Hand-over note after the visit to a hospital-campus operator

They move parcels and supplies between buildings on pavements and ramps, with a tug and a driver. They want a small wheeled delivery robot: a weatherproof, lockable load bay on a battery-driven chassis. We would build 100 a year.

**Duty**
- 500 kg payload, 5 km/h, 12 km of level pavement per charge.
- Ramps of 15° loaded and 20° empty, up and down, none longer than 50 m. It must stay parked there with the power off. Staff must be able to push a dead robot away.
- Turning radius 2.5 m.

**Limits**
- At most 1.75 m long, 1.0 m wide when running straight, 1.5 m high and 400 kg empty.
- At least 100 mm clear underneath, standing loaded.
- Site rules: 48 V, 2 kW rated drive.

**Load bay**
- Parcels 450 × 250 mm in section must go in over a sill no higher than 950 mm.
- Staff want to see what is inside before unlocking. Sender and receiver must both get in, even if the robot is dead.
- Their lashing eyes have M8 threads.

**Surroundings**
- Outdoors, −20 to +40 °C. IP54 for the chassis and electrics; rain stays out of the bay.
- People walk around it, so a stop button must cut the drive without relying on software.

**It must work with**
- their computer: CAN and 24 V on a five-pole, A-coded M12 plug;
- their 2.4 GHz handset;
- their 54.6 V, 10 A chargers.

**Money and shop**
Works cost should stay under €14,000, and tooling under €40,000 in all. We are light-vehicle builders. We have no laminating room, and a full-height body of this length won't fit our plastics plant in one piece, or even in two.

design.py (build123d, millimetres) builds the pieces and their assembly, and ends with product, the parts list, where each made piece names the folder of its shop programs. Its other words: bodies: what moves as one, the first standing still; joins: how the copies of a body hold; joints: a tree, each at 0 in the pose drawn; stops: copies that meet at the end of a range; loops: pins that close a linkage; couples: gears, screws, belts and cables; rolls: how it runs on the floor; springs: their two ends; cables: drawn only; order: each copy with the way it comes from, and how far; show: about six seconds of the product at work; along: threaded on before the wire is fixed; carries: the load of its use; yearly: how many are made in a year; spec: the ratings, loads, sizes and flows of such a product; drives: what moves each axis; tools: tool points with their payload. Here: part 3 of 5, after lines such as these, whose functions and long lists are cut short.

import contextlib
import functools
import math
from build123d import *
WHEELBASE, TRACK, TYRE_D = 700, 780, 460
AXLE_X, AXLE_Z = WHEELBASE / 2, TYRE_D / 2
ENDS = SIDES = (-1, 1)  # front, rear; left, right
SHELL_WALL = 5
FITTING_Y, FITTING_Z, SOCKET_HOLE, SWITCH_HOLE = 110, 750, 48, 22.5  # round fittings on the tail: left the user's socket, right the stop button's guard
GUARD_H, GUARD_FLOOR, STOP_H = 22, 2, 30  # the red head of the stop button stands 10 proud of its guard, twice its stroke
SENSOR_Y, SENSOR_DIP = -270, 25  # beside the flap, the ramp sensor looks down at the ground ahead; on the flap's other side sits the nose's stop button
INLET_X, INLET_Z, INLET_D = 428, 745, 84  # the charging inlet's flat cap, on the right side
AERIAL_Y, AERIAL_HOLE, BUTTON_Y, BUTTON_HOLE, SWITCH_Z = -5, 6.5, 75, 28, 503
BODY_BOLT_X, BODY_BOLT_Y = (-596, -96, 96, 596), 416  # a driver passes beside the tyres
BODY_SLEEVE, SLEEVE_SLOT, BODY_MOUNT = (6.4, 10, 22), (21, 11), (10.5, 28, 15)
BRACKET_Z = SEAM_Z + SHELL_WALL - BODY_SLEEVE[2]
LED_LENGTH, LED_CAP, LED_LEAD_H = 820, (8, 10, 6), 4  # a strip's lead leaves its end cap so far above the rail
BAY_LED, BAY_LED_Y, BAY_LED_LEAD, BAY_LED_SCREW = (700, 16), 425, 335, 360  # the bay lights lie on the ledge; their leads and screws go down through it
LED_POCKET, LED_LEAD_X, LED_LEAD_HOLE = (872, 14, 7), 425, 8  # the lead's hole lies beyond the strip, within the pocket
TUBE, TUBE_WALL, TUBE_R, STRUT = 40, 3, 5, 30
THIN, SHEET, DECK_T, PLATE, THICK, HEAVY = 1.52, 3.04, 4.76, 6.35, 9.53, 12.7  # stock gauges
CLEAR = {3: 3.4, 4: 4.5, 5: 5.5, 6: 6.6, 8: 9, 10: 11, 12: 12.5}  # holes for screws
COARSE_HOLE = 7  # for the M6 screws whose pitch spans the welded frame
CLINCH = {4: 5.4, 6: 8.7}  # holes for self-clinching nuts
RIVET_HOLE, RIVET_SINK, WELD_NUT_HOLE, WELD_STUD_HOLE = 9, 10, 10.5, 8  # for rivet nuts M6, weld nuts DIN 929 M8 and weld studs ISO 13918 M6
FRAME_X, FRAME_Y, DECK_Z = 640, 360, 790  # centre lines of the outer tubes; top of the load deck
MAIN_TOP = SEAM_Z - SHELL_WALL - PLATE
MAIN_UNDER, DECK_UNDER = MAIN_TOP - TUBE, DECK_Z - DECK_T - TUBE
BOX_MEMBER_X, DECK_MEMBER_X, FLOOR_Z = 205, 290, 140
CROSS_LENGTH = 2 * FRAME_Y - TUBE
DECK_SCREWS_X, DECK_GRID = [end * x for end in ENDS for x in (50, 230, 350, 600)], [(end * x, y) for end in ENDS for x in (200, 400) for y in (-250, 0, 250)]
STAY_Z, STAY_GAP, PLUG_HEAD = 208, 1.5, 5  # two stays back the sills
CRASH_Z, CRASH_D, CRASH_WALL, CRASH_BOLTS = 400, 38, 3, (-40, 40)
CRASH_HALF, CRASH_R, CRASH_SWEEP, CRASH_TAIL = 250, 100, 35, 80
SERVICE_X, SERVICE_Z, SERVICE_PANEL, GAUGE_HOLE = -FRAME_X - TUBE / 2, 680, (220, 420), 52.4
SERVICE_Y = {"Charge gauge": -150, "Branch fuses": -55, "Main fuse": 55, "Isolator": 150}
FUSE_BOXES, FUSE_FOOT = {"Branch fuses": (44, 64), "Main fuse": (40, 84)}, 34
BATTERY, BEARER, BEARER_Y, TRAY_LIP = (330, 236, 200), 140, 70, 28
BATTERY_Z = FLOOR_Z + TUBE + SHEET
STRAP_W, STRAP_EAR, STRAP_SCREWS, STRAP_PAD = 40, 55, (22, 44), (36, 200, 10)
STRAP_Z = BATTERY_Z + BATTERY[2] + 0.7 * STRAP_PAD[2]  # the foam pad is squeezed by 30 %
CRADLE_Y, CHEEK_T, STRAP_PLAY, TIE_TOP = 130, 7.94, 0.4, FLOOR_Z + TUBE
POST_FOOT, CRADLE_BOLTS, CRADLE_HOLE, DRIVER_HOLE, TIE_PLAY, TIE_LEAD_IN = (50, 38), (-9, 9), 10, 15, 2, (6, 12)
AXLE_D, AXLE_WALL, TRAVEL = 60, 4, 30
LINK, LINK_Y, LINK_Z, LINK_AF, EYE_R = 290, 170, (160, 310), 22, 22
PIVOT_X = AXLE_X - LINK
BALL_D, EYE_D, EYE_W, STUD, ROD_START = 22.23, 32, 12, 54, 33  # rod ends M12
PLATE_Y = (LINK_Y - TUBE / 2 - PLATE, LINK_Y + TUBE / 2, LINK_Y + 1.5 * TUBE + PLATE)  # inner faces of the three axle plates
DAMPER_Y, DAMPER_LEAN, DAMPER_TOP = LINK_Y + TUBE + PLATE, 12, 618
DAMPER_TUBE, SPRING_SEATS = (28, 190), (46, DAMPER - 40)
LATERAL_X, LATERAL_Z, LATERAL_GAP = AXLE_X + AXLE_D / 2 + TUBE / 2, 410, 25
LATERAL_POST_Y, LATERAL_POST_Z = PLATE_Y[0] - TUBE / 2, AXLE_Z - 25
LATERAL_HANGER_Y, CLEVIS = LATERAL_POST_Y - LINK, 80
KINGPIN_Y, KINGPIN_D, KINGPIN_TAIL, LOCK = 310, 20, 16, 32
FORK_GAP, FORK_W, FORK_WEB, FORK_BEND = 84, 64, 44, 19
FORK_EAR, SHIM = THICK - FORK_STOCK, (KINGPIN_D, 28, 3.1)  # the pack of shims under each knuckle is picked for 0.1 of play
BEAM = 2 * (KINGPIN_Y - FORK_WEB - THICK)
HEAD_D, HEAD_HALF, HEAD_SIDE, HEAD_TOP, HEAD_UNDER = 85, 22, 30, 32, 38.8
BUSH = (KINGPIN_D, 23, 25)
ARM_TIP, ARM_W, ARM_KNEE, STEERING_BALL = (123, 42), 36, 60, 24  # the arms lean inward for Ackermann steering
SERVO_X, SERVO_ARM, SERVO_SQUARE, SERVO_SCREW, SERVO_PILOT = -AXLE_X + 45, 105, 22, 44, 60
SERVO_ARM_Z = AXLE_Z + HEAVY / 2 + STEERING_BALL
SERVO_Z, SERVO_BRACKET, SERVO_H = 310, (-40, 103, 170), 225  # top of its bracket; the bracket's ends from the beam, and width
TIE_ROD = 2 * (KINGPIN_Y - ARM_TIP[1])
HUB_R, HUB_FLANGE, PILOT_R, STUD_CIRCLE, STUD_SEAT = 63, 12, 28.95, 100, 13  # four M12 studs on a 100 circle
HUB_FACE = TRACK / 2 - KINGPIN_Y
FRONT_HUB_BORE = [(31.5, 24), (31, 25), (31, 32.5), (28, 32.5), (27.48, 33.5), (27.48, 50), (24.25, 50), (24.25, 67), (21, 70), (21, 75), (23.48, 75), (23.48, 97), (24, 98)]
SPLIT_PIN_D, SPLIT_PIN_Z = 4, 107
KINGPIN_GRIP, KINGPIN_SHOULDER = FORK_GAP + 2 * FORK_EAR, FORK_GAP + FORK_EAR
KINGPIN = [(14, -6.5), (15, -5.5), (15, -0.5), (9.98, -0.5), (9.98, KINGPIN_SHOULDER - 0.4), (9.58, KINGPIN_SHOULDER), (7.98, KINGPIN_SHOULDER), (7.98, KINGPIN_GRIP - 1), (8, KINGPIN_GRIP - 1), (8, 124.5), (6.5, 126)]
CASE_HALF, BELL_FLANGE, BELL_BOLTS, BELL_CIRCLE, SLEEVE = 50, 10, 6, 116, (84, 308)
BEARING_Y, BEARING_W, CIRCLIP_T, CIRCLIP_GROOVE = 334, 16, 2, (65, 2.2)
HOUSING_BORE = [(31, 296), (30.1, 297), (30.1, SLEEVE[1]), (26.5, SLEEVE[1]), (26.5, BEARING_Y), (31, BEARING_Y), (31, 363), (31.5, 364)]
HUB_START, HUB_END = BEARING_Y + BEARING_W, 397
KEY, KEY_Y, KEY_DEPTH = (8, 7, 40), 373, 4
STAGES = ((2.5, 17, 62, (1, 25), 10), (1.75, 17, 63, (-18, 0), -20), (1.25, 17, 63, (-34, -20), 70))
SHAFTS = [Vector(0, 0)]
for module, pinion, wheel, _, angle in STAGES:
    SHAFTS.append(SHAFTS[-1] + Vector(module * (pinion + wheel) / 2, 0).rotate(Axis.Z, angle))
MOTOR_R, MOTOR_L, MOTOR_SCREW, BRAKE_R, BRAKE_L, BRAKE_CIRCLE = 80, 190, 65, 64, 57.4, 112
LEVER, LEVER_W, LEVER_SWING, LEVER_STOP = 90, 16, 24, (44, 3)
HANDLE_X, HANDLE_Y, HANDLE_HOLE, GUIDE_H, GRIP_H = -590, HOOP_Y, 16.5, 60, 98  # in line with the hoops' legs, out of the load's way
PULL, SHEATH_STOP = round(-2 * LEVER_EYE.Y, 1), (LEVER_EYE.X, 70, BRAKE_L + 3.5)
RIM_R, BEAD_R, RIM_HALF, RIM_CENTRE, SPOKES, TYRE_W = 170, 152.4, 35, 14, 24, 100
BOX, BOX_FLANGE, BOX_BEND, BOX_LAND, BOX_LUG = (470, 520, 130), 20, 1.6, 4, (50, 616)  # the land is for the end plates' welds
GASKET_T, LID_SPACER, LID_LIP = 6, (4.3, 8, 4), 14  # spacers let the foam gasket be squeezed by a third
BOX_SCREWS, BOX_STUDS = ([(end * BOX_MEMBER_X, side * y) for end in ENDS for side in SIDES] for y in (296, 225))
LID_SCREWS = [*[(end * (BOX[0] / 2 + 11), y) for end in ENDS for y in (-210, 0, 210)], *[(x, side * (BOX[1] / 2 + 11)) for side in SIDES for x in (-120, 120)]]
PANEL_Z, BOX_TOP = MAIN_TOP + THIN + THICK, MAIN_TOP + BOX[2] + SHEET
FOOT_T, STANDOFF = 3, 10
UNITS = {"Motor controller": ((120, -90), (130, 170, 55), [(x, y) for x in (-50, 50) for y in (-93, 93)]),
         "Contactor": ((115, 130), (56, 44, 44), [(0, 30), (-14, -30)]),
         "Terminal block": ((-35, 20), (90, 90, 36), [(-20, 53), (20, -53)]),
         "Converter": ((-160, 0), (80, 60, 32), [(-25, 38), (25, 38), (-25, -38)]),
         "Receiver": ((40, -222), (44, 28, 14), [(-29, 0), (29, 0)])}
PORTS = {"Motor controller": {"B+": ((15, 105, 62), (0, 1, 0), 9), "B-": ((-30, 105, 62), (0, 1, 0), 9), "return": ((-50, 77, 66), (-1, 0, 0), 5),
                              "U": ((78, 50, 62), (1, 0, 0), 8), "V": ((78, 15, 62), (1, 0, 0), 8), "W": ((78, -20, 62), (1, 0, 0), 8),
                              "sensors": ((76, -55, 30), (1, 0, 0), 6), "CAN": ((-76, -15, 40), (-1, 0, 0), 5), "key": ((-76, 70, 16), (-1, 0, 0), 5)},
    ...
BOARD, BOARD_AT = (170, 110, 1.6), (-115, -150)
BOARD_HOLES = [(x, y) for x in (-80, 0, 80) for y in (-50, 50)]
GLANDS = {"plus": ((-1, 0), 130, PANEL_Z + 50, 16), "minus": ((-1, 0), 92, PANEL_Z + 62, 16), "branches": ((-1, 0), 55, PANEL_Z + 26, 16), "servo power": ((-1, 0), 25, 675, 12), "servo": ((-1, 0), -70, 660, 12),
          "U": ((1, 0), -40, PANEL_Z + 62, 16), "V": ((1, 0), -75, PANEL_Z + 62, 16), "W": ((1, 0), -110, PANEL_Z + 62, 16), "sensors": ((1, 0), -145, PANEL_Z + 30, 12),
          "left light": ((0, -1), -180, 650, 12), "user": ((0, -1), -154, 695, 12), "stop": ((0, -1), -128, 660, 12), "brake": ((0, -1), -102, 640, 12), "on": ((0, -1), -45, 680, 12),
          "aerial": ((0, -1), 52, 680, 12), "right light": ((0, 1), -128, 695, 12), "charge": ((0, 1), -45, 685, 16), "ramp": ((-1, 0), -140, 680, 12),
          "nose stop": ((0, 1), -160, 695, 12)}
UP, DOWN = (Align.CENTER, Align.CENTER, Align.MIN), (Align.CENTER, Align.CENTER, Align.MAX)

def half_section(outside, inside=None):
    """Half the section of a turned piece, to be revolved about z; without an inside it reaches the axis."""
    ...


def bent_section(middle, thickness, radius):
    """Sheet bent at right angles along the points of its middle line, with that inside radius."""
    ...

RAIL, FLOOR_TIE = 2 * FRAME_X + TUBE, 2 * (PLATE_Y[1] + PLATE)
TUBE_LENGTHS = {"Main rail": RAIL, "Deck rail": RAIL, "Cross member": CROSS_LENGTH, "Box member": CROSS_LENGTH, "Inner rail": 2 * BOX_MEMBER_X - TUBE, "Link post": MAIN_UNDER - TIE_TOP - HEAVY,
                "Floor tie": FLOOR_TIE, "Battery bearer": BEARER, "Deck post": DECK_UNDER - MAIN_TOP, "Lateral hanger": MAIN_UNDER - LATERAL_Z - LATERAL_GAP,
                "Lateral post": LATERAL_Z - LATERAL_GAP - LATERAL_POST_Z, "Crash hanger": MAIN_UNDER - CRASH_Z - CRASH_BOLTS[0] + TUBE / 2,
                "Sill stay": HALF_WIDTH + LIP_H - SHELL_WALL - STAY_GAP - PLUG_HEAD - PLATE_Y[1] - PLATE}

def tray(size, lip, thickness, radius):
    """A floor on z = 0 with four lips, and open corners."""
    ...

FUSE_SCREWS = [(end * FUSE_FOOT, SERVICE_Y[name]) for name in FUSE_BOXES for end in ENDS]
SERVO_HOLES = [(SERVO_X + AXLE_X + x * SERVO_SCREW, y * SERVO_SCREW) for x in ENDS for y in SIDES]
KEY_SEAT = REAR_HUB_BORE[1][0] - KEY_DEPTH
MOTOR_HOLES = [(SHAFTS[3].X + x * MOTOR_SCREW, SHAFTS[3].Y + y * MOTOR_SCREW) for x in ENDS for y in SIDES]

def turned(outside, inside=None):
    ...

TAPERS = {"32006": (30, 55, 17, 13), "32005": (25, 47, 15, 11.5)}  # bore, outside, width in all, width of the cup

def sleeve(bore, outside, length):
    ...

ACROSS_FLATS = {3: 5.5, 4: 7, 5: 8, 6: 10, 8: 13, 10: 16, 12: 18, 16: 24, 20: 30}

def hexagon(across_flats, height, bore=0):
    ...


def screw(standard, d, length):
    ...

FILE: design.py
def lock_nut(d):
    height, total = {4: (3.2, 5), 5: (4.7, 6.2), 6: (5.2, 7), 8: (6.8, 9.2), 12: (10.8, 14.4), 16: (14.8, 19.6)}[d]
    body, collar = hexagon(ACROSS_FLATS[d], height, d), half_section([(0.47 * ACROSS_FLATS[d], height), (0.4 * ACROSS_FLATS[d], total)], [(d / 2, height), (d / 2, total)])
    with BuildPart() as nut:
        add(body)
        revolve(collar, Axis.Z)
    return nut.part


def make_wheel_nut():
    body = hexagon(18, 9.6, 12)
    with BuildPart() as nut:
        add(body)
        with Locations((0, 0, 9.6)):
            Cylinder(8.55, 14.4, align=UP)
        fillet(nut.edges().group_by(Axis.Z)[-1], 8)
        Cylinder(6, 16, align=UP, mode=Mode.SUBTRACT)
    return nut.part


def clinch_nut(d, outside, height):
    return turned([(CLINCH[d] / 2, -0.9), (CLINCH[d] / 2, 0), (outside / 2, 0), (outside / 2, height)], [(d / 2, -0.9), (d / 2, height)])


def make_clinch_nut():
    return clinch_nut(4, 7.9, 2)


def make_rail_nut():
    return clinch_nut(6, 11, 4)


def make_rivet_nut():
    """M6 with a sunk head; drawn without the collar that folds out behind the wall."""
    return turned([(RIVET_HOLE / 2 - 0.4, -14.5), (RIVET_HOLE / 2, -14.1), (RIVET_HOLE / 2, -0.5), (RIVET_SINK / 2, 0)], [(3, -14.5), (3, -8), (3.6, -8), (3.6, 0)])


def make_weld_nut():
    """DIN 929 M8; its pilot enters the plate below z = 0."""
    body = hexagon(14, 6.5, 8)
    with BuildPart() as nut:
        add(body)
        Cylinder(WELD_NUT_HOLE / 2 - 0.05, 0.9, align=DOWN)
        Hole(4)
    return nut.part


def make_weld_stud():
    return turned([(3.75, 0), (3.75, 1), (3, 1), (3, 19.4), (2.4, 20)])


def make_standoff():
    body = hexagon(5.5, STANDOFF)
    with BuildPart() as post:
        add(body)
        Cylinder(1.5, 6, align=DOWN)
        with Locations((0, 0, STANDOFF)):
            Hole(1.5, 7)
    return post.part


SHANK_BOLTS, BOLT_THREAD = {"Pivot bolt": 70, "Arm bolt": 80, "Steering bolt": 55, "Damper bolt": 120}, 30  # the balls sit on their plain shanks


def make_pivot_bolt():
    return screw("ISO4014", 12, SHANK_BOLTS["Pivot bolt"])


def make_arm_bolt():
    return screw("ISO4014", 12, SHANK_BOLTS["Arm bolt"])


def make_steering_bolt():
    return screw("ISO4014", 12, SHANK_BOLTS["Steering bolt"])


def make_cradle_bolt():
    return screw("ISO4762", 8, 25)


def make_damper_bolt():
    return screw("ISO4014", 12, SHANK_BOLTS["Damper bolt"])


def make_flange_bolt():
    return screw("ISO4017", 10, 30)


def make_flange_screw():
    return screw("ISO4762", 8, 20)


def make_motor_screw():
    return screw("ISO4762", 8, 25)


def make_servo_screw():
    return screw("ISO4762", 8, 30)


def make_brake_screw():
    return screw("ISO4762", 6, 70)


def make_body_screw():
    return screw("ISO4762", 6, 40)


def make_deck_screw():
    return screw("ISO7380", 6, 20)


def make_vent_screw():
    return screw("ISO7380", 8, 20)


def make_strap_screw():
    return screw("ISO7380", 6, 10)


def make_lid_screw():
    return screw("ISO7380", 4, 12)


def make_diffuser_screw():
    return screw("ISO7380", 3, 10)


def make_small_screw():
    return screw("ISO7380", 4, 10)


def make_fitting_screw():
    return screw("ISO7380", 4, 16)


def make_rail_screw():
    return screw("ISO10642", 4, 12)


def make_hinge_screw():
    return screw("ISO10642", 5, 35)


def make_door_screw():
    return screw("ISO10642", 5, 20)


def make_board_screw():
    return screw("ISO7380", 3, 6)


def make_kingpin_nut():
    return lock_nut(16)


def make_pivot_nut():
    return lock_nut(12)


def make_lock_nut():
    return lock_nut(8)


def make_stud_nut():
    return lock_nut(6)


def make_fitting_nut():
    return lock_nut(4)


def make_hinge_nut():
    return lock_nut(5)


def make_jam_nut():
    return hexagon(ACROSS_FLATS[12], 6, 12)


def make_axle_nut():
    return hexagon(ACROSS_FLATS[20], 10, 20)


def make_castle_nut():
    body = hexagon(ACROSS_FLATS[20], 10, 20)
    with BuildPart() as nut:
        add(body)
        with BuildSketch(Plane.XY.offset(10)):
            Circle(14)
            Circle(10, mode=Mode.SUBTRACT)
            with PolarLocations(12, 6, 30):
                Rectangle(8, 4.5, mode=Mode.SUBTRACT)
        extrude(amount=6)
    return nut.part


def make_split_pin():
    """Its middle is the spindle's axis; its legs are bent apart in the nut's slot, and trimmed."""
    with BuildPart() as pin:
        Cylinder(1.85, 23)
        with Locations((-2, 0, -11)):
            Box(11, 3.7, 1.8)
        with Locations(Location((0, 0, 13.8), (90, 0, 0))):
            Cylinder(3.55, 3.7)
            Hole(1.75)
    return pin.part


def make_axle_washer():
    return sleeve(21, 37, 3)


def make_kingpin_shims():
    """Drawn as one ring."""
    return sleeve(*SHIM)


def make_fitting_washer():
    return sleeve(4.3, 9, 0.8)


def make_hinge_washer():
    return sleeve(5.3, 10, 1)


def make_kingpin_washer():
    return sleeve(17, 30, 3)


def make_wheel_washer():
    return sleeve(13, 24, 2.5)


def make_vent_washer():
    return sleeve(8.4, 16, 1.6)


def make_stud_washer():
    return sleeve(6.4, 12, 1.6)


def make_body_sleeve():
    return sleeve(*BODY_SLEEVE)


def make_body_mount():
    """Drawn squeezed, a little into the flange that it presses on."""
    return sleeve(*BODY_MOUNT[:2], BODY_SLEEVE[2] - 2 * SHELL_WALL + 0.2)


def make_lid_spacer():
    return sleeve(*LID_SPACER)


def make_servo_washer():
    return sleeve(9, 28, 3)


# ================================================================ electrics
def gland_plane(name):
    """A gland's seat on the outside of the box, its z pointing out."""
    (x, y), along, z, _ = GLANDS[name]
    return Plane((x * BOX[0] / 2 + abs(y) * along, y * BOX[1] / 2 + abs(x) * along, z), x_dir=(0, 0, 1), z_dir=(x, y, 0))


def glands_in(way):
    """The holes of the wall that faces that way: place along it, height above the box's underside, diameter."""
    return [(along, z - MAIN_TOP, size + 0.2) for out, along, z, size in GLANDS.values() if out == way]


BOX_INSIDE, BOX_RIM = [size - 2 * THIN for size in BOX[:2]], [size + 2 * BOX_FLANGE for size in BOX[:2]]
LID = [size + 2 * (THIN + BOX_BEND) + 1 for size in BOX_RIM]


def make_box():
    """Floor, front and rear wall in one channel. Its screws pass through lugs outside the sealed room."""
    wall = (BOX[0] - THIN) / 2
    section = bent_section([(-wall, BOX[2]), (-wall, THIN / 2), (wall, THIN / 2), (wall, BOX[2])], THIN, BOX_BEND)
    with BuildPart() as box:
        with BuildSketch(Plane.XZ):
            add(section)
        extrude(amount=BOX[1] / 2 + BOX_LAND, both=True)
        with BuildSketch(), Locations([(end * BOX_MEMBER_X, 0) for end in ENDS]):
            RectangleRounded(*BOX_LUG, 8)
        extrude(amount=THIN)
        with Locations(BOX_SCREWS):
            Hole(COARSE_HOLE / 2)
        for end in ENDS:
            for y, z, d in glands_in((end, 0)):
                with Locations(Plane((end * BOX[0] / 2, y, z), z_dir=(end, 0, 0))):
                    Hole(d / 2, 2 * THIN)
    return box.part


def box_end(side):
    """Closes one end of the channel, welded all round; y is upward."""
    with BuildPart() as plate:
        with BuildSketch() as outline:
            with Locations((0, THIN)):
                Rectangle(BOX_INSIDE[0], BOX[2] - THIN, align=(Align.CENTER, Align.MIN))
            fillet(outline.vertices().group_by(Axis.Y)[0], BOX_BEND)
        extrude(amount=THIN)
        for x, z, d in glands_in((0, side)):
            with Locations((x, z)):
                Hole(d / 2)
    return plate.part


def make_box_end_left():
    return box_end(-1)


def make_box_end_right():
    return box_end(1)


def box_frame(thickness, d):
    with BuildPart() as frame:
        with BuildSketch():
            RectangleRounded(*BOX_RIM, 8)
            RectangleRounded(*BOX_INSIDE, 4, mode=Mode.SUBTRACT)
        extrude(amount=thickness)
        with Locations(LID_SCREWS):
            Hole(d / 2)
    return frame.part


def make_box_rim():
    return box_frame(SHEET, CLINCH[4])


def make_lid_gasket():
    """Its holes are undersize, and keep the spacers."""
    return box_frame(GASKET_T, LID_SPACER[1] - 0.3)


def make_lid():
    """Its lips stiffen it between the screws, and shed water past the gasket."""
    blank = tray(LID, LID_LIP, THIN, BOX_BEND)
    with BuildPart() as lid:
        add(blank)
        with Locations(LID_SCREWS):
            Hole(CLEAR[4] / 2)
    return lid.part


UNIT_SCREWS = [(x + u, y + v) for (x, y), _, holes in UNITS.values() for u, v in holes]
BOARD_POSTS = [(BOARD_AT[0] + u, BOARD_AT[1] + v) for u, v in BOARD_HOLES]


def make_mounting_plate():
    """Carries the units and spreads the motor controller's heat."""
    with BuildPart() as plate:
        with BuildSketch():
            RectangleRounded(BOX[0] - 20, BOX[1] - 20, 10)
        extrude(amount=THICK)
        for d, places in ((WELD_STUD_HOLE, BOX_STUDS), (4, UNIT_SCREWS), (3, BOARD_POSTS)):
            with Locations(places):
                Hole(d / 2)
    return plate.part


def unit(name):
    """A bought unit on the mounting plate: its case, feet, and a lug or plug at each terminal."""
    _, size, holes = UNITS[name]
    with BuildPart() as case:
        Box(*size, align=UP)
        chamfer(case.edges().group_by(Axis.Z)[-1], 2)
        with BuildSketch():
            for x, y in holes:
                SlotArc(Edge.make_line((x, 0) if y else (0, 0), (x, y)), 13)
            with Locations(holes):
                Circle(CLEAR[4] / 2, mode=Mode.SUBTRACT)
        extrude(amount=FOOT_T)
        for tip, way, d in PORTS[name].values():
            with Locations(Plane(tip, z_dir=way)):
                Cylinder(d / 2 + 1.5, 26 if d > 7 else 16, align=DOWN)
            if d > 7:
                with Locations(Vector(tip) - Vector(way) * 28):
                    Cylinder(8, 15)
                    Cylinder(3, 24)
    return case.part


def make_motor_controller():
    return unit("Motor controller")


def make_contactor():
    return unit("Contactor")


def make_terminal_block():
    return unit("Terminal block")


def fuse_box(name):
    """Its lid stands out through the service panel, whose face is z = 0."""
    with BuildPart() as box:
        with BuildSketch(Plane.XY.offset(-28)):
            RectangleRounded(*FUSE_BOXES[name], 4)
        extrude(amount=58)
        chamfer(box.edges().group_by(Axis.Z)[-1], 2)
        with BuildSketch(Plane.XY.offset(-SHEET)):
            SlotCenterToCenter(2 * FUSE_FOOT, 13)
            with Locations([(end * FUSE_FOOT, 0) for end in ENDS]):
                Circle(CLEAR[4] / 2, mode=Mode.SUBTRACT)
        extrude(amount=-FOOT_T)
        with Locations([tip for tip, _, _ in PORTS[name].values()]):
            Cylinder(6, 30, align=UP)
    return box.part


def make_main_fuse():
    return fuse_box("Main fuse")


def make_branch_fuses():
    return fuse_box("Branch fuses")


def make_converter():
    return unit("Converter")


def make_receiver():
    return unit("Receiver")


def make_vehicle_controller():
    with BuildPart() as board:
        with BuildSketch():
            RectangleRounded(*BOARD[:2], 3)
        extrude(amount=BOARD[2])
        with Locations(BOARD_HOLES):
            Hole(1.6)
    return board.part


BATTERY_PORTS = {"plus": (-120, 92), "minus": (-120, 50), "data": (-120, 8)}
BATTERY_PLUG = 22


def make_battery():
    """Steel-cased pack with its protection board inside, plugs on top, and two handles."""
    with BuildPart() as pack:
        Box(*BATTERY, align=UP)
        fillet(pack.edges().filter_by(Axis.Z), 8)
        with Locations([(*at, BATTERY[2]) for at in BATTERY_PORTS.values()]):
            Cylinder(12, 5, align=UP)
            Cylinder(8, BATTERY_PLUG, align=UP)
        with Locations([(end * 85, -45, BATTERY[2]) for end in ENDS]):
            Box(14, 110, 32, align=UP)
            Box(14, 90, 23, align=UP, mode=Mode.SUBTRACT)
    return pack.part


# Panel parts: the panel's face is z = 0, and a nut runs on the thread behind it.
GLAND_RING = 1.25  # the sealing ring under a gland's hexagon is squeezed to 1


def gland(d):
    flats, bore = d + 3, {12: 6.6, 16: 10}[d]
    body, dome = hexagon(flats, 4, bore), hexagon(flats, 10, bore)
    section = half_section([(d / 2, -7), (d / 2, 18), (d / 2 - 1.5, 21)], [(bore / 2, -7), (bore / 2, 21)])
    with BuildPart() as part:
        with Locations((0, 0, 1)):
            add(body)
        with Locations((0, 0, 7)):
            add(dome)
        revolve(section, Axis.Z)
    return part.part


def make_small_gland():
    return gland(12)


def make_large_gland():
    return gland(16)


def make_small_gland_ring():
    return sleeve(12, 15, GLAND_RING)


def make_large_gland_ring():
    return sleeve(16, 19, GLAND_RING)


def make_cable_bush():
    """Guards an LED lead from the edge of its hole in the light rail."""
    return turned([(LED_LEAD_HOLE / 2, 0.1 - SHEET), (LED_LEAD_HOLE / 2 + 0.2, 1 - SHEET), (LED_LEAD_HOLE / 2 + 0.2, 0), (6, 0), (6, 1.5)], [(2.3, 0.1 - SHEET), (2.3, 1.5)])


# Their nuts: thread, pitch, across flats, height.
PANEL_NUTS = {"Small gland nut": (12, 1.5, 18, 5), "Large gland nut": (16, 1.5, 22, 5), "Switch nut": (22, 1.5, 27, 3), "Button nut": (BUTTON_HOLE - 0.2, 1, 32, 4),
              "Socket nut": (SOCKET_HOLE - 0.4, 1.5, 55, 6), "Gauge nut": (52, 1.5, 60, 8), "Aerial nut": (6.35, 0.706, 7.9, 1.8)}


def panel_nut(name):
    d, _, flats, height = PANEL_NUTS[name]
    return hexagon(flats, height, d)


def make_small_gland_nut():
    return panel_nut("Small gland nut")


def make_large_gland_nut():
    return panel_nut("Large gland nut")


def make_switch_nut():
    return panel_nut("Switch nut")


def make_button_nut():
    return panel_nut("Button nut")


def make_socket_nut():
    return panel_nut("Socket nut")


def make_gauge_nut():
    return panel_nut("Gauge nut")


def make_aerial_nut():
    return panel_nut("Aerial nut")


SOCKET_NECK, SOCKET_PLUG = [(20, -42), (20, -20), (SOCKET_HOLE / 2 - 0.2, -20), (SOCKET_HOLE / 2 - 0.2, 0)], (0, -22.5, -32)


def socket(front):
    """A panel socket with that outline outside the wall; its plug turns the cable downward."""
    section = half_section(SOCKET_NECK + front)
    with BuildPart() as body:
        revolve(section, Axis.Z)
        with Locations(Location(SOCKET_PLUG, (-90, 0, 0))):
            Cylinder(7, -SOCKET_PLUG[1], align=UP)
    return body.part


def make_socket():
    """The user's socket, under a round flip cap with a ribbed rim."""
    body = socket([(46, 0), (46, 4), (41, 5), (41, 9), (43, 9), (43, 20), (39, 24), (0, 25)])
    with BuildPart() as port:
        add(body)
        with Locations((0, 0, 9)), PolarLocations(44, 20, 9):
            Cylinder(2.5, 15, align=UP, mode=Mode.SUBTRACT)
        with Locations((0, 43, 4)):
            Box(34, 10, 15, align=UP)  # hinge
        with Locations((0, -44, 13)):
            Box(20, 10, 5, align=UP)  # finger tab
    return port.part


def make_charge_inlet():
    return socket([(INLET_D / 2, 0), (INLET_D / 2, 2), (INLET_D / 2 - 2, 4), (0, 5)])


def make_aerial():
    """Right-angle whip on an SMA bulkhead."""
    stub = half_section([(3.175, -14), (3.175, 0), (5.5, 0), (5.5, 14), (4.5, 15), (4.5, 37)])
    with BuildPart() as aerial:
        revolve(stub, Axis.Z)
        with Locations((0, 0, 37)):
            Sphere(6)
        with Locations(Location((0, 0, 37), (-88, 0, 0))):
            Cone(5, 3.8, 90, align=UP)
    return aerial.part


def make_on_button():
    return turned([(10, -38), (10, -18), (BUTTON_HOLE / 2 - 0.1, -18), (BUTTON_HOLE / 2 - 0.1, 0), (17, 0), (17, 2), (14, 5), (11, 5), (11, 3), (10.5, 3), (10.5, 6), (0, 6.5)])


def make_ramp_sensor():
    """Neck, flange and a head whose window looks ahead and down; y is upward."""
    body = turned([(6, -30), (6, -18), (BUTTON_HOLE / 2 - 0.1, -18), (BUTTON_HOLE / 2 - 0.1, 0), (17, 0), (17, 2), (10, 3), (10, 20)])
    with BuildPart() as sensor:
        add(body)
        split(bisect_by=Plane.XY.rotated((SENSOR_DIP, 0, 0)).offset(7.5), keep=Keep.BOTTOM)
    return sensor.part


def make_stop_button():
    """Mushroom head, collar and two opening contacts."""
    return turned([(10.5, -45), (10.5, -15), (11, -15), (11, 0), (14.75, 0), (14.75, 7), (9, 7), (9, 16), (20, 16), (20, STOP_H - 5), (17, STOP_H - 1), (0, STOP_H)])


def make_stop_guard():
    """A low collar that keeps side knocks off the stop button, and leaves its head to a flat hand."""
    return turned([(46, 0), (46, 4), (43, 5), (43, GUARD_H - 2), (41.5, GUARD_H)], [(SWITCH_HOLE / 2, 0), (SWITCH_HOLE / 2, GUARD_FLOOR), (35, GUARD_FLOOR), (38.5, GUARD_H - 1), (39.5, GUARD_H)])


def make_charge_gauge():
    return turned([(6, -40), (6, -30), (26, -30), (26, 0), (30, 0), (30, 3), (27, 6), (24, 6), (24, 4), (0, 4)])


def make_isolator():
    """Behind the service panel its body and two booted lugs, before it the threaded neck and the key."""
    with BuildPart() as switch:
        with BuildSketch(Plane.XY.offset(-SHEET)):
            RectangleRounded(58, 58, 8)
        extrude(amount=-32)
        with Locations((0, 0, -SHEET)):
            Cylinder(11, 14, align=UP)
            Cylinder(7, 26, align=UP)
        with Locations((0, 0, 18)):
            Box(20, 7, 16, align=UP)
        with Locations([tip for tip, _, _ in PORTS["Isolator"].values()]):
            Cylinder(6, 30, align=UP)
    return switch.part


LED_PITCH = 35


def make_led_strip():
    with BuildPart() as strip:
        Box(LED_LENGTH, 10, 1, align=UP)
        with GridLocations(LED_PITCH, 0, LED_LENGTH // LED_PITCH, 1):
            Box(5, 5, 2.5, align=UP)
        with GridLocations(LED_LENGTH - LED_CAP[0], 0, 2, 1):
            Box(*LED_CAP, align=UP)
    return strip.part


def make_bay_led_strip():
    """In a corner profile, whose opal cover faces up and toward +y at 45 degrees; its slotted feet let the ledge expand."""
    length, size = BAY_LED
    with BuildPart() as light:
        with BuildSketch(Plane.YZ):
            Polygon((-size / 2, 0), (size / 2, 0), (size / 2, FOOT_T), (FOOT_T - size / 2, size), (-size / 2, size), align=None)
        extrude(amount=length / 2, both=True)
        with BuildSketch():
            RectangleRounded(2 * BAY_LED_SCREW + size, size, 4)
            with GridLocations(2 * BAY_LED_SCREW, 0, 2, 1):
                SlotOverall(2 * CLEAR[4], CLEAR[4], mode=Mode.SUBTRACT)
        extrude(amount=FOOT_T)
    return light.part


# ================================================================ putting it together
# Steel is MIG welded, the box's sheet TIG welded, studs and weld nuts are resistance welded.
# Nuts are self-locking, jammed or pinned, and screws in fixed threads take threadlocker
X, Y, Z = Vector(1, 0, 0), Vector(0, 1, 0), Vector(0, 0, 1)
PLACES, BODIES, JOINS, JOINTS, STOPS, LOOPS, COUPLES, SPRINGS, ORDER = {}, {"frame": []}, [], [], [], [], [], [], []
BENCHES = [ORDER]
END_NAME, SIDE_NAME, FLIP = {-1: "front", 1: "rear"}, {-1: "left", 1: "right"}, Rot(180, 0, 0)


def at(origin, z=Z, x=None):
    return Plane(Vector(origin), x_dir=x, z_dir=z).location


def xyz(vector):
    return [round(value, 3) + 0.0 for value in Vector(vector)]


def z_of(place):
    return Plane(place).z_dir


def copy_of(piece, place, body="frame"):
    """Sets a copy of a piece in its place and gives its name."""
    PLACES.setdefault(piece, []).append(place)
    name = f"{piece}-{len(PLACES[piece])}"
    BODIES.setdefault(body, []).append(name)
    return name


def step(names, *moves):
    """The next step of the order: the moves lead from the copies' places out into the open."""
    way = {"path": [xyz(move) for move in moves]} if len(moves) > 1 else {"from": xyz(moves[0].normalized()), "travel": round(moves[0].length, 1)} if moves else {}
    BENCHES[-1].append({"put": names, **way})
    return names


def put(piece, places, *moves, body="frame"):
    """Copies that come in together."""
    return step([copy_of(piece, place, body) for place in places], *moves)


def put_one(piece, place, *moves, body="frame"):
    return put(piece, [place], *moves, body=body)[0]


def put_along(piece, places, travel, body="frame"):
    """Screws, nuts and rings, which come along the z of the first one's place."""
    return put(piece, places, z_of(places[0]) * travel, body=body)


@contextlib.contextmanager
def aside(group, *moves):
    """What is put within is built on the bench, and comes in as one."""
    BENCHES.append([])
    yield
    ORDER.append({"group": group, "steps": BENCHES.pop()})
    step(["@" + group], *moves)


def join(how, these, those):
    """Joins each of these to each of those."""
    listed = lambda names: [names] if isinstance(names, str) else names
    JOINS.extend([a, b, how] for a in listed(these) for b in listed(those))


def joint(name, kind, on, moves, point, axis, **more):
    JOINTS.append({"name": name, "type": kind, "on": on, "moves": moves, "at": xyz(point), "axis": xyz(axis), **more})


def loop(first, second, point, axis, **more):
    LOOPS.append({"between": [first, second], "at": xyz(point), "axis": xyz(axis), **more})


def upright(x, y, z, end=1):
    """A plate that stands along the car with its middle at y; its own x points to that end."""
    return at((x, y + end * PLATE / 2, z), -end * Y, end * X)


def pivot(bolt, head, out, grip, body, *nut_moves):
    """A bolt that comes in along -out, and its nut beyond the grip."""
    put_along(bolt, [at(head, out)], grip + 40, body)
    put_one("Pivot nut", at(head - out * grip, -out), -26 * out, *nut_moves, body=body)


def rod_with_ends(name, rod, first, second, bolt_axis, holders, *moves, ball="Rod end ball"):
    """A rod with two rod ends and jam nuts; the balls are clamped to the two holders."""
    along = (second - first).normalized()
    ends = [at(point, way, bolt_axis.cross(way)) for point, way in ((first, along), (second, -along))]
    with aside(name, *moves):
        put_one(rod, ends[0] * Pos(0, 0, ROD_START), body=name)
        for place, holder in zip(ends, holders):
            put_along("Jam nut", [place * Pos(0, 0, ROD_START) * FLIP], 20, name)
            step([copy_of("Rod end", place, name), copy_of(ball, at(place.position, bolt_axis), holder)], z_of(place) * -50)

# ---------------------------------------------------------------- the welded frame
def lay_frame():
    main_z, deck_z, inner = MAIN_TOP - TUBE / 2, DECK_UNDER + TUBE / 2, -CROSS_LENGTH / 2
    across = lambda spans, z: [at((end * x, inner, z), Y, Z) for x in spans for end in ENDS]
    rails = put("Main rail", [at((-RAIL / 2, side * FRAME_Y, main_z), X, Z) for side in SIDES])
    members = put("Cross member", across((FRAME_X, LATERAL_X), main_z), 60 * Z)
    box_members = put("Box member", across([BOX_MEMBER_X], main_z), 60 * Z)
    join("weld", members + box_members, rails)
    open_ends = []
    for side, rail in zip(SIDES, rails):
        inner_rail = put_one("Inner rail", at((TUBE / 2 - BOX_MEMBER_X, side * LINK_Y, main_z), X, Z), 60 * Z)
        post = put_one("Link post", at((0, side * LINK_Y, TIE_TOP + HEAVY), Z, -side * Y), -60 * Z)
        join("weld", put_one("Post foot", at((0, side * LINK_Y, TIE_TOP), Z, X), -40 * Z), post)
        join("weld", inner_rail, [*box_members, post])
        for end, member in zip(ENDS, box_members):
            strut = put_one("Strut", at((end * TUBE / 2, side * LINK_Y, MAIN_UNDER - BOX_MEMBER_X + TUBE / 2), end * X + Z, end * X - Z), 60 * (end * X - Z))
            join("weld", strut, [post, member])
        plates = [put_one("Link plate", upright(0, side * (y + PLATE / 2), 0), way * side * 40 * Y) for y, way in zip(PLATE_Y, (-1, 1))]
        join("weld", plates, post)
        stay = put_one("Sill stay", at((0, side * (PLATE_Y[1] + PLATE), STAY_Z), side * Y, Z), 60 * side * Y)
        join("weld", stay, plates[1])
        open_ends.append((stay, at((0, side * (PLATE_Y[1] + PLATE + TUBE_LENGTHS["Sill stay"]), STAY_Z), side * Y, Z)))
        join("weld", put("Body bracket", [at((x, side * BODY_BOLT_Y, BRACKET_Z - PLATE), Z, side * X) for x in BODY_BOLT_X], 40 * side * Y), rail)
    for end, end_member, member in zip(ENDS, members, members[2:]):
        towers = [upright(end * (AXLE_X - DAMPER_LEAN), side * (y + PLATE / 2), DAMPER_TOP, end) for side in SIDES for y in PLATE_Y[1:]]
        join("weld", put("Tower plate", towers, 80 * Z), member)
        hanger = put_one("Lateral hanger", at((end * LATERAL_X, LATERAL_HANGER_Y, LATERAL_Z + LATERAL_GAP), Z, X), -60 * Z)
        join("weld", hanger, [member, *lay_clevis(end, LATERAL_HANGER_Y, 1, "frame")])
        for side in SIDES:
            hanger = put_one("Crash hanger", at((end * FRAME_X, side * LINK_Y, MAIN_UNDER - TUBE_LENGTHS["Crash hanger"]), Z, end * X), -60 * Z)
            join("weld", hanger, [end_member, put_one("Crash block", at((end * (FRAME_X + TUBE / 2), side * LINK_Y, CRASH_Z), end * X, Y), 40 * end * X)])
    deck_rails = []
    for side, rail in zip(SIDES, rails):
        posts = put("Deck post", [at((end * x, side * FRAME_Y, MAIN_TOP), Z, X) for x in (FRAME_X, DECK_MEMBER_X) for end in ENDS], 60 * Z)
        deck_rails.append(put_one("Deck rail", at((-RAIL / 2, side * FRAME_Y, deck_z), X, Z), 60 * Z))
        join("weld", posts, [rail, deck_rails[-1]])
    deck_members = put("Cross member", across((FRAME_X, DECK_MEMBER_X), deck_z), 60 * Z)
    join("weld", deck_members, deck_rails)
    join("weld", put_one("Service panel", at((SERVICE_X, 0, SERVICE_Z), -X, Z), -40 * X), [members[0], deck_members[0]])
    for side, rail, deck_rail in zip(SIDES, rails, deck_rails):
        open_ends += [(tube, at((end * RAIL / 2, side * FRAME_Y, z), end * X, Z)) for tube, z in ((rail, main_z), (deck_rail, deck_z)) for end in ENDS]
        join("crimp", put_along("Rivet nut", [at((x, side * FRAME_Y, DECK_Z - DECK_T)) for x in DECK_SCREWS_X], 30), deck_rail)
    for end, member in zip(ENDS, box_members):
        join("crimp", put_along("Rivet nut", [at((x, y, MAIN_TOP)) for x, y in BOX_SCREWS if x * end > 0], 30), member)
    for tube, place in open_ends:
        join("press", put_along("Tube plug", [place], 30), tube)


def lay_clevis(end, y, up, body):
    """Two plates on a post, for one end of a lateral rod."""
    return [put_one("Clevis plate", at((end * LATERAL_X + way * TUBE / 2, y, LATERAL_Z), way * X, up * way * Y), 30 * way * X, body=body) for way in ENDS]


# ---------------------------------------------------------------- axles
def lay_axle_plates(end, side, tube):
    """The link and damper plates of one side; the right side also has the lateral rod's post."""
    body = END_NAME[end] + " axle"
    pieces = ("Post plate" if side > 0 else "Axle plate", "Axle plate", "Damper plate")
    plates = [put_one(piece, upright(end * AXLE_X, side * (y + PLATE / 2), AXLE_Z, end), side * (SLEEVE[1] + 20 - y) * Y, body=body) for piece, y in zip(pieces, PLATE_Y)]
    join("weld", plates, tube)
    if side > 0:
        post = put_one("Lateral post", at((end * LATERAL_X, LATERAL_POST_Y, LATERAL_POST_Z), Z, X), 60 * end * X, body=body)
        join("weld", post, [plates[0], tube, *lay_clevis(end, LATERAL_POST_Y, -1, body)])


def outward(end, side, y=0):
    """On an axle's centre line, with z pointing to that side's wheel."""
    return at((end * AXLE_X, side * y, AXLE_Z), side * Y, -side * X)


def wheel_name(end, side):
    return f"{END_NAME[end]} {SIDE_NAME[side]} wheel"


def studs_at(face, height):
    return [face * Rot(0, 0, 90 * k) * Pos(STUD_CIRCLE / 2, 0, height) for k in range(4)]


WHEEL_FACES = {(end, side): outward(end, side, TRACK / 2) * Rot(0, 0, 45 if end < 0 else 0) for end in ENDS for side in SIDES}


def lay_front_corner(side, beam):
    name, wheel, spindle, out = SIDE_NAME[side] + " knuckle", wheel_name(-1, side), outward(-1, side, KINGPIN_Y), side * Y
    centre, hub_place = spindle.position, WHEEL_FACES[-1, side] * Pos(0, 0, -HUB_FACE)
    join("weld", put_one("Fork", at(centre, Z, side * X), 60 * out, body="front axle"), beam)
    with aside(name, 100 * out):
        knuckle = put_one("Knuckle", spindle, body=name)
        join("weld", put_one("Steering arm", at(centre + side * HEAVY / 2 * Z, -side * Z, X), 40 * X, body=name), knuckle)
        for height, way in ((HEAD_TOP, Z), (-HEAD_UNDER, -Z)):
            join("press", put_along("Kingpin bush", [at(centre + height * Z - BUSH[2] * way, way)], 40, name), knuckle)
    with aside(SIDE_NAME[side] + " thrust bearing", -70 * X):
        race, _ = step([copy_of("Thrust race", at(centre + HEAD_TOP * Z), name), copy_of("Thrust washer", at(centre + (FORK_GAP / 2 - 2.9) * Z), "front axle")])
        join("press", put_one("Kingpin seal", at(centre + HEAD_TOP * Z), 20 * Z, body=name), race)
    put_one("Kingpin shims", at(centre - HEAD_UNDER * Z, -Z), -70 * X, body=name)
    put_one("Kingpin", at(centre + KINGPIN_GRIP / 2 * Z, -Z, X), 150 * Z, body="front axle")
    put_along("Kingpin washer", [at(centre - KINGPIN_GRIP / 2 * Z, -Z)], 40, "front axle")
    put_along("Kingpin nut", [at(centre - (KINGPIN_GRIP / 2 + 3) * Z, -Z)], 40, "front axle")
    put_along("Grease nipple", [at(centre + (KINGPIN_GRIP / 2 - KINGPIN[0][1]) * Z)], 20, "front axle")
    inner, outer = spindle * Pos(0, 0, FRONT_HUB_BORE[5][1]) * FLIP, spindle * Pos(0, 0, FRONT_HUB_BORE[-3][1])
    with aside(wheel, 130 * out):
        front_hub = put_one("Front hub", hub_place, body=wheel)
        join("press", put("Wheel stud", studs_at(WHEEL_FACES[-1, side], -HUB_FLANGE), -60 * out, body=wheel), front_hub)
        cup, _ = step([copy_of("Inner cup", inner, wheel), copy_of("Inner cone", inner, name)], -50 * out)
        join("press", [cup, put_one("Hub seal", spindle * Pos(0, 0, FRONT_HUB_BORE[2][1] - 8), -30 * out, body=wheel)], front_hub)
    cup, _ = step([copy_of("Outer cup", outer, wheel), copy_of("Outer cone", outer, name)], 60 * out)
    put_along("Axle washer", [outer * Pos(0, 0, TAPERS["32005"][2])], 40, name)
    put_along("Castle nut", [outer * Pos(0, 0, TAPERS["32005"][2] + 3)], 40, name)  # tightened, and backed off to the next slot
    put_along("Split pin", [spindle * Location((0, 0, SPLIT_PIN_Z), (-90, 0, 90))], 35, name)
    join("press", [cup, put_one("Grease cap", spindle, 40 * out, body=wheel)], front_hub)
    joint(SIDE_NAME[side] + " kingpin", "hinge", "front axle", name, centre, Z)
    joint(wheel, "hinge", name, wheel, WHEEL_FACES[-1, side].position, -Y)


SERVO_AT = at((SERVO_X, 0, SERVO_Z), Z, X)


def lay_front_axle():
    body = "front axle"
    beam = put_one("Front beam", at((-AXLE_X, -BEAM / 2, AXLE_Z), Y), body=body)
    join("weld", put_one("Servo bracket", at((-AXLE_X, 0, AXLE_Z), Z, X), 100 * Z, body=body), beam)
    for side in SIDES:
        lay_axle_plates(-1, side, beam)
        lay_front_corner(side, beam)
    put_one("Servo arm", at((SERVO_X, 0, SERVO_ARM_Z), Z, X), 150 * X, body="servo arm")
    step([copy_of("Servo case", SERVO_AT, body), copy_of("Servo output", SERVO_AT, "servo arm")], 80 * Z)
    put_along("Servo screw", [at((x - AXLE_X, y, SERVO_Z + 12)) for x, y in SERVO_HOLES], 40, body)
    for x, y in SERVO_HOLES:
        put_one("Lock nut", at((x - AXLE_X, y, SERVO_Z - PLATE), -Z), -14 * Z, math.copysign(100, x) * X, body=body)
    put_along("Servo washer", [at((SERVO_X, 0, SERVO_ARM_Z), -Z)], 12, "servo arm")
    put_along("Flange screw", [at((SERVO_X, 0, SERVO_ARM_Z - 3), -Z)], 100, "servo arm")
    joint("steering", "hinge", body, "servo arm", SERVO_AT.position, Z, range=[-LOCK, LOCK])
    left, right = (Vector(ARM_TIP[0] - AXLE_X, side * TIE_ROD / 2, AXLE_Z) for side in SIDES)
    rise = (HEAVY + STEERING_BALL) / 2 * Z
    crank = Vector(SERVO_X + SERVO_ARM, 0, AXLE_Z) + rise
    rod_with_ends("tie rod", "Tie rod", left - rise, right - rise, Z, ("left knuckle", "right knuckle"), -80 * Z, ball="Steering ball")
    rod_with_ends("drag link", "Drag link", crank, left + rise, Z, ("servo arm", "left knuckle"), 80 * X, ball="Steering ball")
    pivot("Arm bolt", left + rise + STEERING_BALL / 2 * Z, Z, HEAVY + 2 * STEERING_BALL, "left knuckle")
    pivot("Steering bolt", right + HEAVY / 2 * Z, Z, HEAVY + STEERING_BALL, "right knuckle")
    pivot("Steering bolt", crank + (STEERING_BALL / 2 + HEAVY) * Z, Z, HEAVY + STEERING_BALL, "servo arm")
    joint("drag link", "hinge", "servo arm", "drag link", crank, Z)
    loop("drag link", "left knuckle", left + rise, Z)
    joint("tie rod", "hinge", "left knuckle", "tie rod", left - rise, Z)
    loop("tie rod", "right knuckle", right - rise, Z)


CASE_AT = outward(1, -1)
MOTOR_AT = CASE_AT * Pos(SHAFTS[3].X, SHAFTS[3].Y, CASE_HALF)
BRAKE_AT = MOTOR_AT * Pos(0, 0, MOTOR_L)


def lay_rear_corner(side):
    body, wheel, axis, out = "rear axle", wheel_name(1, side), outward(1, side), side * Y
    with aside(SIDE_NAME[side] + " axle housing", 60 * out):
        tube = put_one("Axle tube", axis * Pos(0, 0, SLEEVE[0]), body=body)
        join("weld", put_one("Axle bell", axis, -60 * out, body=body), tube)
        lay_axle_plates(1, side, tube)
        housing = put_one("Bearing housing", axis, 40 * out, body=body)
        join("weld", housing, tube)
    for k in range(BELL_BOLTS):
        place = axis * Rot(0, 0, 30 + 360 / BELL_BOLTS * k) * Pos(BELL_CIRCLE / 2, 0, CASE_HALF + BELL_FLANGE)
        put_one("Flange bolt", place, 32 * out, 250 * Plane(place).x_dir, body=body)
    with aside(SIDE_NAME[side] + " half shaft", 400 * out):
        shaft = put_one("Half shaft", axis, body=wheel)
        _, ring = step([copy_of("Axle bearing outer", axis * Pos(0, 0, BEARING_Y), body), copy_of("Axle bearing inner", axis * Pos(0, 0, BEARING_Y), wheel)], 110 * out)
        join("press", ring, shaft)
    put_along("Circlip", [axis * Pos(0, 0, HUB_START)], 90, body)
    for place in (axis * Rot(0, 0, turn) * Pos(KEY_SEAT, 0, KEY_Y) for turn in (0, 180)):
        put_one("Hub key", place, 6 * Plane(place).x_dir, 80 * out, body=wheel)
    join("press", put_one("Hub seal", axis * Pos(0, 0, HOUSING_BORE[-2][1]) * FLIP, 90 * out, body=body), housing)
    with aside(SIDE_NAME[side] + " hub", 90 * out):
        rear_hub = put_one("Rear hub", axis, body=wheel)
        join("press", put("Wheel stud", studs_at(WHEEL_FACES[1, side], -HUB_FLANGE), -60 * out, body=wheel), rear_hub)
    put_along("Axle washer", [axis * Pos(0, 0, HUB_END)], 40, wheel)
    for height in (3, 13):
        put_along("Axle nut", [axis * Pos(0, 0, HUB_END + height)], 40, wheel)
    joint(wheel, "hinge", body, wheel, WHEEL_FACES[1, side].position, -Y)


def lay_rear_axle():
    body = "rear axle"
    shafts = {"drive": "Differential", "slow layshaft": "Slow layshaft", "fast layshaft": "Fast layshaft", "rotor": "Input pinion"}
    places = [CASE_AT * Pos(shaft) for shaft in SHAFTS]
    gears = [copy_of(piece, place, name) for (name, piece), place in zip(shafts.items(), places)]
    side_gears = [copy_of("Side gear", outward(1, side), wheel_name(1, side)) for side in SIDES]
    step([copy_of("Gear case", CASE_AT, body), *gears, *side_gears])
    for name, place in zip(shafts, places):
        joint(name, "hinge", body, name, place.position, -Y)
    for driver, follower, first, second, (_, pinion, wheel, _, _) in zip(shafts, list(shafts)[1:], gears, gears[1:], STAGES):
        COUPLES.append({"follows": follower, "drive": driver, "ratio": -wheel / pinion, "between": [second, first], "unit": True})
    for side, gear in zip(SIDES, side_gears):
        COUPLES.append({"follows": wheel_name(1, side), "drive": "drive", "ratio": 1, "between": [gear, gears[0]], "unit": True})
        lay_rear_corner(side)
    step([copy_of("Motor stator", MOTOR_AT, body), copy_of("Motor rotor", MOTOR_AT, "rotor")], -40 * Y, 150 * X)
    put_along("Motor screw", [CASE_AT * Pos(x, y, CASE_HALF + 10) for x, y in MOTOR_HOLES], 40, body)
    release = BRAKE_AT * Location((0, 0, BRAKE_L), (0, 0, -LEVER_SWING / 2))
    brake, _, lever = step([copy_of("Brake body", BRAKE_AT, body), copy_of("Brake disc", BRAKE_AT, "rotor"), copy_of("Brake lever", release, "brake lever")], -60 * Y)
    joint("brake release", "hinge", body, "brake lever", release.position, -Y, range=[0, LEVER_SWING], holds_by="hand")
    STOPS.extend({"joint": "brake release", "at": angle, "between": [lever, brake]} for angle in (0, LEVER_SWING))
    put_along("Brake screw", [BRAKE_AT * Rot(0, 0, 30 + 120 * k) * Pos(BRAKE_CIRCLE / 2, 0, BRAKE_L) for k in range(3)], 90, body)


# ---------------------------------------------------------------- suspension
def hang_damper(end, side):
    corner, axle, out = f"{END_NAME[end]} {SIDE_NAME[side]}", END_NAME[end] + " axle", side * Y
    low, top = Vector(end * AXLE_X, side * DAMPER_Y, LINK_Z[1]), Vector(end * (AXLE_X - DAMPER_LEAN), side * DAMPER_Y, DAMPER_TOP)
    tube, rod, along = corner + " damper", corner + " damper rod", (top - low).normalized()
    place = at(low, along, Y.cross(along))
    *_, spring = step([copy_of("Damper body", place, tube), copy_of("Damper rod", place, rod), copy_of("Damper ball", at(low, Y), axle), copy_of("Damper ball", at(top, Y)),
                       copy_of("Coil spring", place * Pos(0, 0, SPRING_SEATS[0]))], -500 * Z)
    pivot("Pivot bolt", top + (TUBE / 2 + PLATE) * out, out, TUBE + 2 * PLATE, "frame")
    joint(tube, "ball", axle, tube, low, Y)
    joint(corner + " spring", "slide", tube, rod, top, -along, range=[-TRAVEL, TRAVEL])
    loop(rod, "frame", top, Y, type="ball")
    SPRINGS.append({"copy": spring, "from": [tube, xyz(low + along * SPRING_SEATS[0])], "to": [rod, xyz(low + along * SPRING_SEATS[1])]})


def hang_link(end, side, level):
    """A link along the car, bolted to the frame; the left lower one is the axle's parent, the others close loops."""
    axle, name = END_NAME[end] + " axle", f"{END_NAME[end]} {SIDE_NAME[side]} {('lower', 'upper')[level]} link"
    near, far = (Vector(end * x, side * LINK_Y, LINK_Z[level]) for x in (PIVOT_X, AXLE_X))
    rod_with_ends(name, "Link rod", near, far, Y, ("frame", axle), *[end * 45 * X] * level, -300 * Z)
    pivot("Pivot bolt", near - side * (TUBE / 2 + PLATE) * Y, -side * Y, TUBE + 2 * PLATE, "frame")  # the head is inboard, to leave the battery room
    joint(name, "ball", "frame", name, near, Y)
    if (side, level) == (-1, 0):
        joint(axle, "ball", name, axle, far, Y)
    else:
        loop(name, axle, far, Y, type="ball")


def hang_axle(end, lay_axle):
    """Four links and a lateral rod let the axle rise and roll on two coil-over dampers."""
    axle = END_NAME[end] + " axle"
    for side in SIDES:
        hang_damper(end, side)
        hang_link(end, side, 1)
    with aside(axle, -450 * Z):
        lay_axle()
    for side in SIDES:
        hang_link(end, side, 0)
        for bolt, z, y in zip(("Pivot bolt", "Damper bolt"), LINK_Z, PLATE_Y[1:]):
            pivot(bolt, Vector(end * AXLE_X, side * (y + PLATE), z), side * Y, y + PLATE - PLATE_Y[0], axle)
    name, near, far = END_NAME[end] + " lateral rod", Vector(end * LATERAL_X, LATERAL_HANGER_Y, LATERAL_Z), Vector(end * LATERAL_X, LATERAL_POST_Y, LATERAL_Z)
    rod_with_ends(name, "Link rod", near, far, X, ("frame", axle), -420 * Y)
    for point, holder in ((near, "frame"), (far, axle)):
        pivot("Pivot bolt", point + end * (TUBE / 2 + PLATE) * X, end * X, TUBE + 2 * PLATE, holder, -end * 100 * X)
    joint(name, "ball", "frame", name, near, X)
    loop(name, axle, far, X, type="ball")


def lay_crash_bar(end):
    face, out = end * (FRAME_X + TUBE / 2 + HEAVY), end * X
    with aside(END_NAME[end] + " crash bar", 80 * out):
        place = at((face + end * (PLATE + CRASH_D / 2), 0, CRASH_Z), Z, out)
        bar = put_one("Crash bar", place)
        join("weld", put("Crash plate", [at((face, side * LINK_Y, CRASH_Z), out, Y) for side in SIDES], -40 * out), bar)
        for side in SIDES:
            tail = place * Pos(-CRASH_R, side * CRASH_HALF) * Rot(0, 0, side * CRASH_SWEEP) * at((CRASH_R, side * CRASH_TAIL), side * Y)
            join("press", put_along("Bar plug", [tail], 30), bar)
    put_along("Flange bolt", [at((face + end * PLATE, side * LINK_Y, CRASH_Z + z), out) for side in SIDES for z in CRASH_BOLTS], 60)


def lay_wheel(end, side):
    wheel, face, out = wheel_name(end, side), WHEEL_FACES[end, side], side * Y
    rim, _ = step([copy_of("Rim", face, wheel), copy_of("Tyre", face, wheel)], 150 * out)
    put_along("Wheel washer", studs_at(face, RIM_CENTRE), 50, wheel)
    put_along("Wheel nut", studs_at(face, RIM_CENTRE + 2.5), 50, wheel)
    join("snap", put_along("Centre cap", [face], 50, wheel), rim)


# ---------------------------------------------------------------- battery, electrical box and deck
BATTERY_AT, LID_Z = at((0, 0, BATTERY_Z), Z, X), BOX_TOP + LID_SPACER[2]
UNIT_AT = {name: at((*place, PANEL_Z), Z, X) for name, (place, _, _) in UNITS.items()}
BOARD_PLACE = at((*BOARD_AT, PANEL_Z + STANDOFF), Z, X)
SERVICE_AT = {name: at((SERVICE_X - SHEET, y, SERVICE_Z), -X, Z) for name, y in SERVICE_Y.items()}


def lay_panel_part(piece, nut, place, wall):
    """A part that comes through a wall from outside, and its nut behind the wall."""
    put_along(piece, [place], 60)
    put_along(nut, [place * Pos(0, 0, -wall) * FLIP], 50)


def lay_battery():
    """The battery is strapped into its cradle on the bench; both are jacked up against the posts' feet, and held by four bolts."""
    floor_z = FLOOR_Z + TUBE / 2
    with aside("battery cradle", -450 * Z):
        tie = put_one("Floor tie", at((0, -FLOOR_TIE / 2, floor_z), Y, Z))
        bearers = put("Battery bearer", [at((end * TUBE / 2, side * BEARER_Y, floor_z), end * X, Z) for end in ENDS for side in SIDES], -60 * Z)
        cheeks = [put_one("Cradle cheek", at((0, side * CRADLE_Y, 0), side * Y, -side * X), 40 * Z) for side in SIDES]
        join("weld", tie, bearers + cheeks)
        join("weld", put_one("Battery tray", at((0, 0, TIE_TOP)), 300 * Z), bearers)
        put_one("Battery", BATTERY_AT, 300 * Z)
        join("glue", put_along("Strap pad", [at((0, 0, STRAP_Z - STRAP_PAD[2]), Z, X)], 80), put_along("Battery strap", [at((0, 0, STRAP_Z), Z, X)], 80))
        for side in SIDES:
            put_along("Strap screw", [at((0, side * (CRADLE_Y - STRAP_PLAY - SHEET), STRAP_Z + z), -side * Y) for z in STRAP_SCREWS], 30)
    put_along("Cradle bolt", [at((0, side * LINK_Y + y, TIE_TOP - TUBE_WALL), -Z) for side in SIDES for y in CRADLE_BOLTS], 80)


def lay_box():
    with aside("electrical box", 260 * Z):
        box = put_one("Box", at((0, 0, MAIN_TOP), Z, X))
        join("weld", put_along("Weld stud", [at((x, y, MAIN_TOP + THIN)) for x, y in BOX_STUDS], 140), box)
        ends = [put_one("Box end " + SIDE_NAME[side], at((0, side * (BOX[1] - THIN) / 2 + THIN / 2, MAIN_TOP), -Y, X), 140 * Z) for side in SIDES]
        rim = put_one("Box rim", at((0, 0, BOX_TOP - SHEET), Z, X), 30 * Z)
        join("weld", ends, box)
        join("weld", rim, [box, *ends])
        join("press", put_along("Clinch nut", [at((x, y, BOX_TOP - SHEET), -Z) for x, y in LID_SCREWS], 20), rim)  # clinched
        put_one("Mounting plate", at((0, 0, MAIN_TOP + THIN), Z, X), 150 * Z)
        put_along("Stud washer", [at((x, y, PANEL_Z)) for x, y in BOX_STUDS], 140)
        put_along("Stud nut", [at((x, y, PANEL_Z + 1.6)) for x, y in BOX_STUDS], 140)
        for name, (*_, size) in GLANDS.items():
            piece, place = "Small gland" if size == 12 else "Large gland", gland_plane(name).location
            put_along(piece + " ring", [place], 20)
            lay_panel_part(piece, piece + " nut", place, THIN)
        step([copy_of(name, place) for name, place in UNIT_AT.items()], 150 * Z)
        put_along("Small screw", [at((x, y, PANEL_Z + FOOT_T)) for x, y in UNIT_SCREWS], 140)
        put_along("Standoff", [at((x, y, PANEL_Z)) for x, y in BOARD_POSTS], 140)
        put_along("Vehicle controller", [BOARD_PLACE], 140)
        put_along("Board screw", [BOARD_PLACE * Pos(x, y, BOARD[2]) for x, y in BOARD_HOLES], 140)
    put_along("Deck screw", [at((x, y, MAIN_TOP + THIN)) for x, y in BOX_SCREWS], 220)
    put_along("Lid gasket", [at((0, 0, LID_Z - GASKET_T), Z, X)], 100)  # drawn at its free thickness
    put_along("Lid spacer", [at((x, y, BOX_TOP)) for x, y in LID_SCREWS], 100)
    put_one("Lid", at((0, 0, LID_Z + THIN), -Z, X), 100 * Z)
    put_along("Lid screw", [at((x, y, LID_Z + THIN)) for x, y in LID_SCREWS], 100)


def lay_service_panel():
    lay_panel_part("Charge gauge", "Gauge nut", SERVICE_AT["Charge gauge"], SHEET)
    step([copy_of(name, SERVICE_AT[name]) for name in ("Isolator", *FUSE_BOXES)], 90 * X, 200 * Z)
    put_along("Switch nut", [SERVICE_AT["Isolator"]], 50)
    put_along("Small screw", [at((SERVICE_X + FOOT_T, y, SERVICE_Z + z), X) for z, y in FUSE_SCREWS], 50)


HANDLE_AT = at((HANDLE_X, HANDLE_Y, DECK_Z), Z, X)


def lay_release_handle():
    """It is pulled through the open door by someone who stands beside the nose's right corner, and moves the robot by the door's frame."""
    guide, handle = step([copy_of("Release guide", HANDLE_AT), copy_of("Release handle", HANDLE_AT, "release handle")], 40 * Z)
    put_one("Large gland nut", HANDLE_AT * Pos(0, 0, -DECK_T) * FLIP, -40 * Z)
    joint("release handle", "slide", "frame", "release handle", HANDLE_AT.position, Z, range=[0, PULL], holds_by="hand")
    STOPS.extend({"joint": "release handle", "at": travel, "between": [handle, guide]} for travel in (0, PULL))
    COUPLES.append({"follows": "brake release", "drive": "release handle", "ratio": LEVER_SWING / PULL, "cable": True})
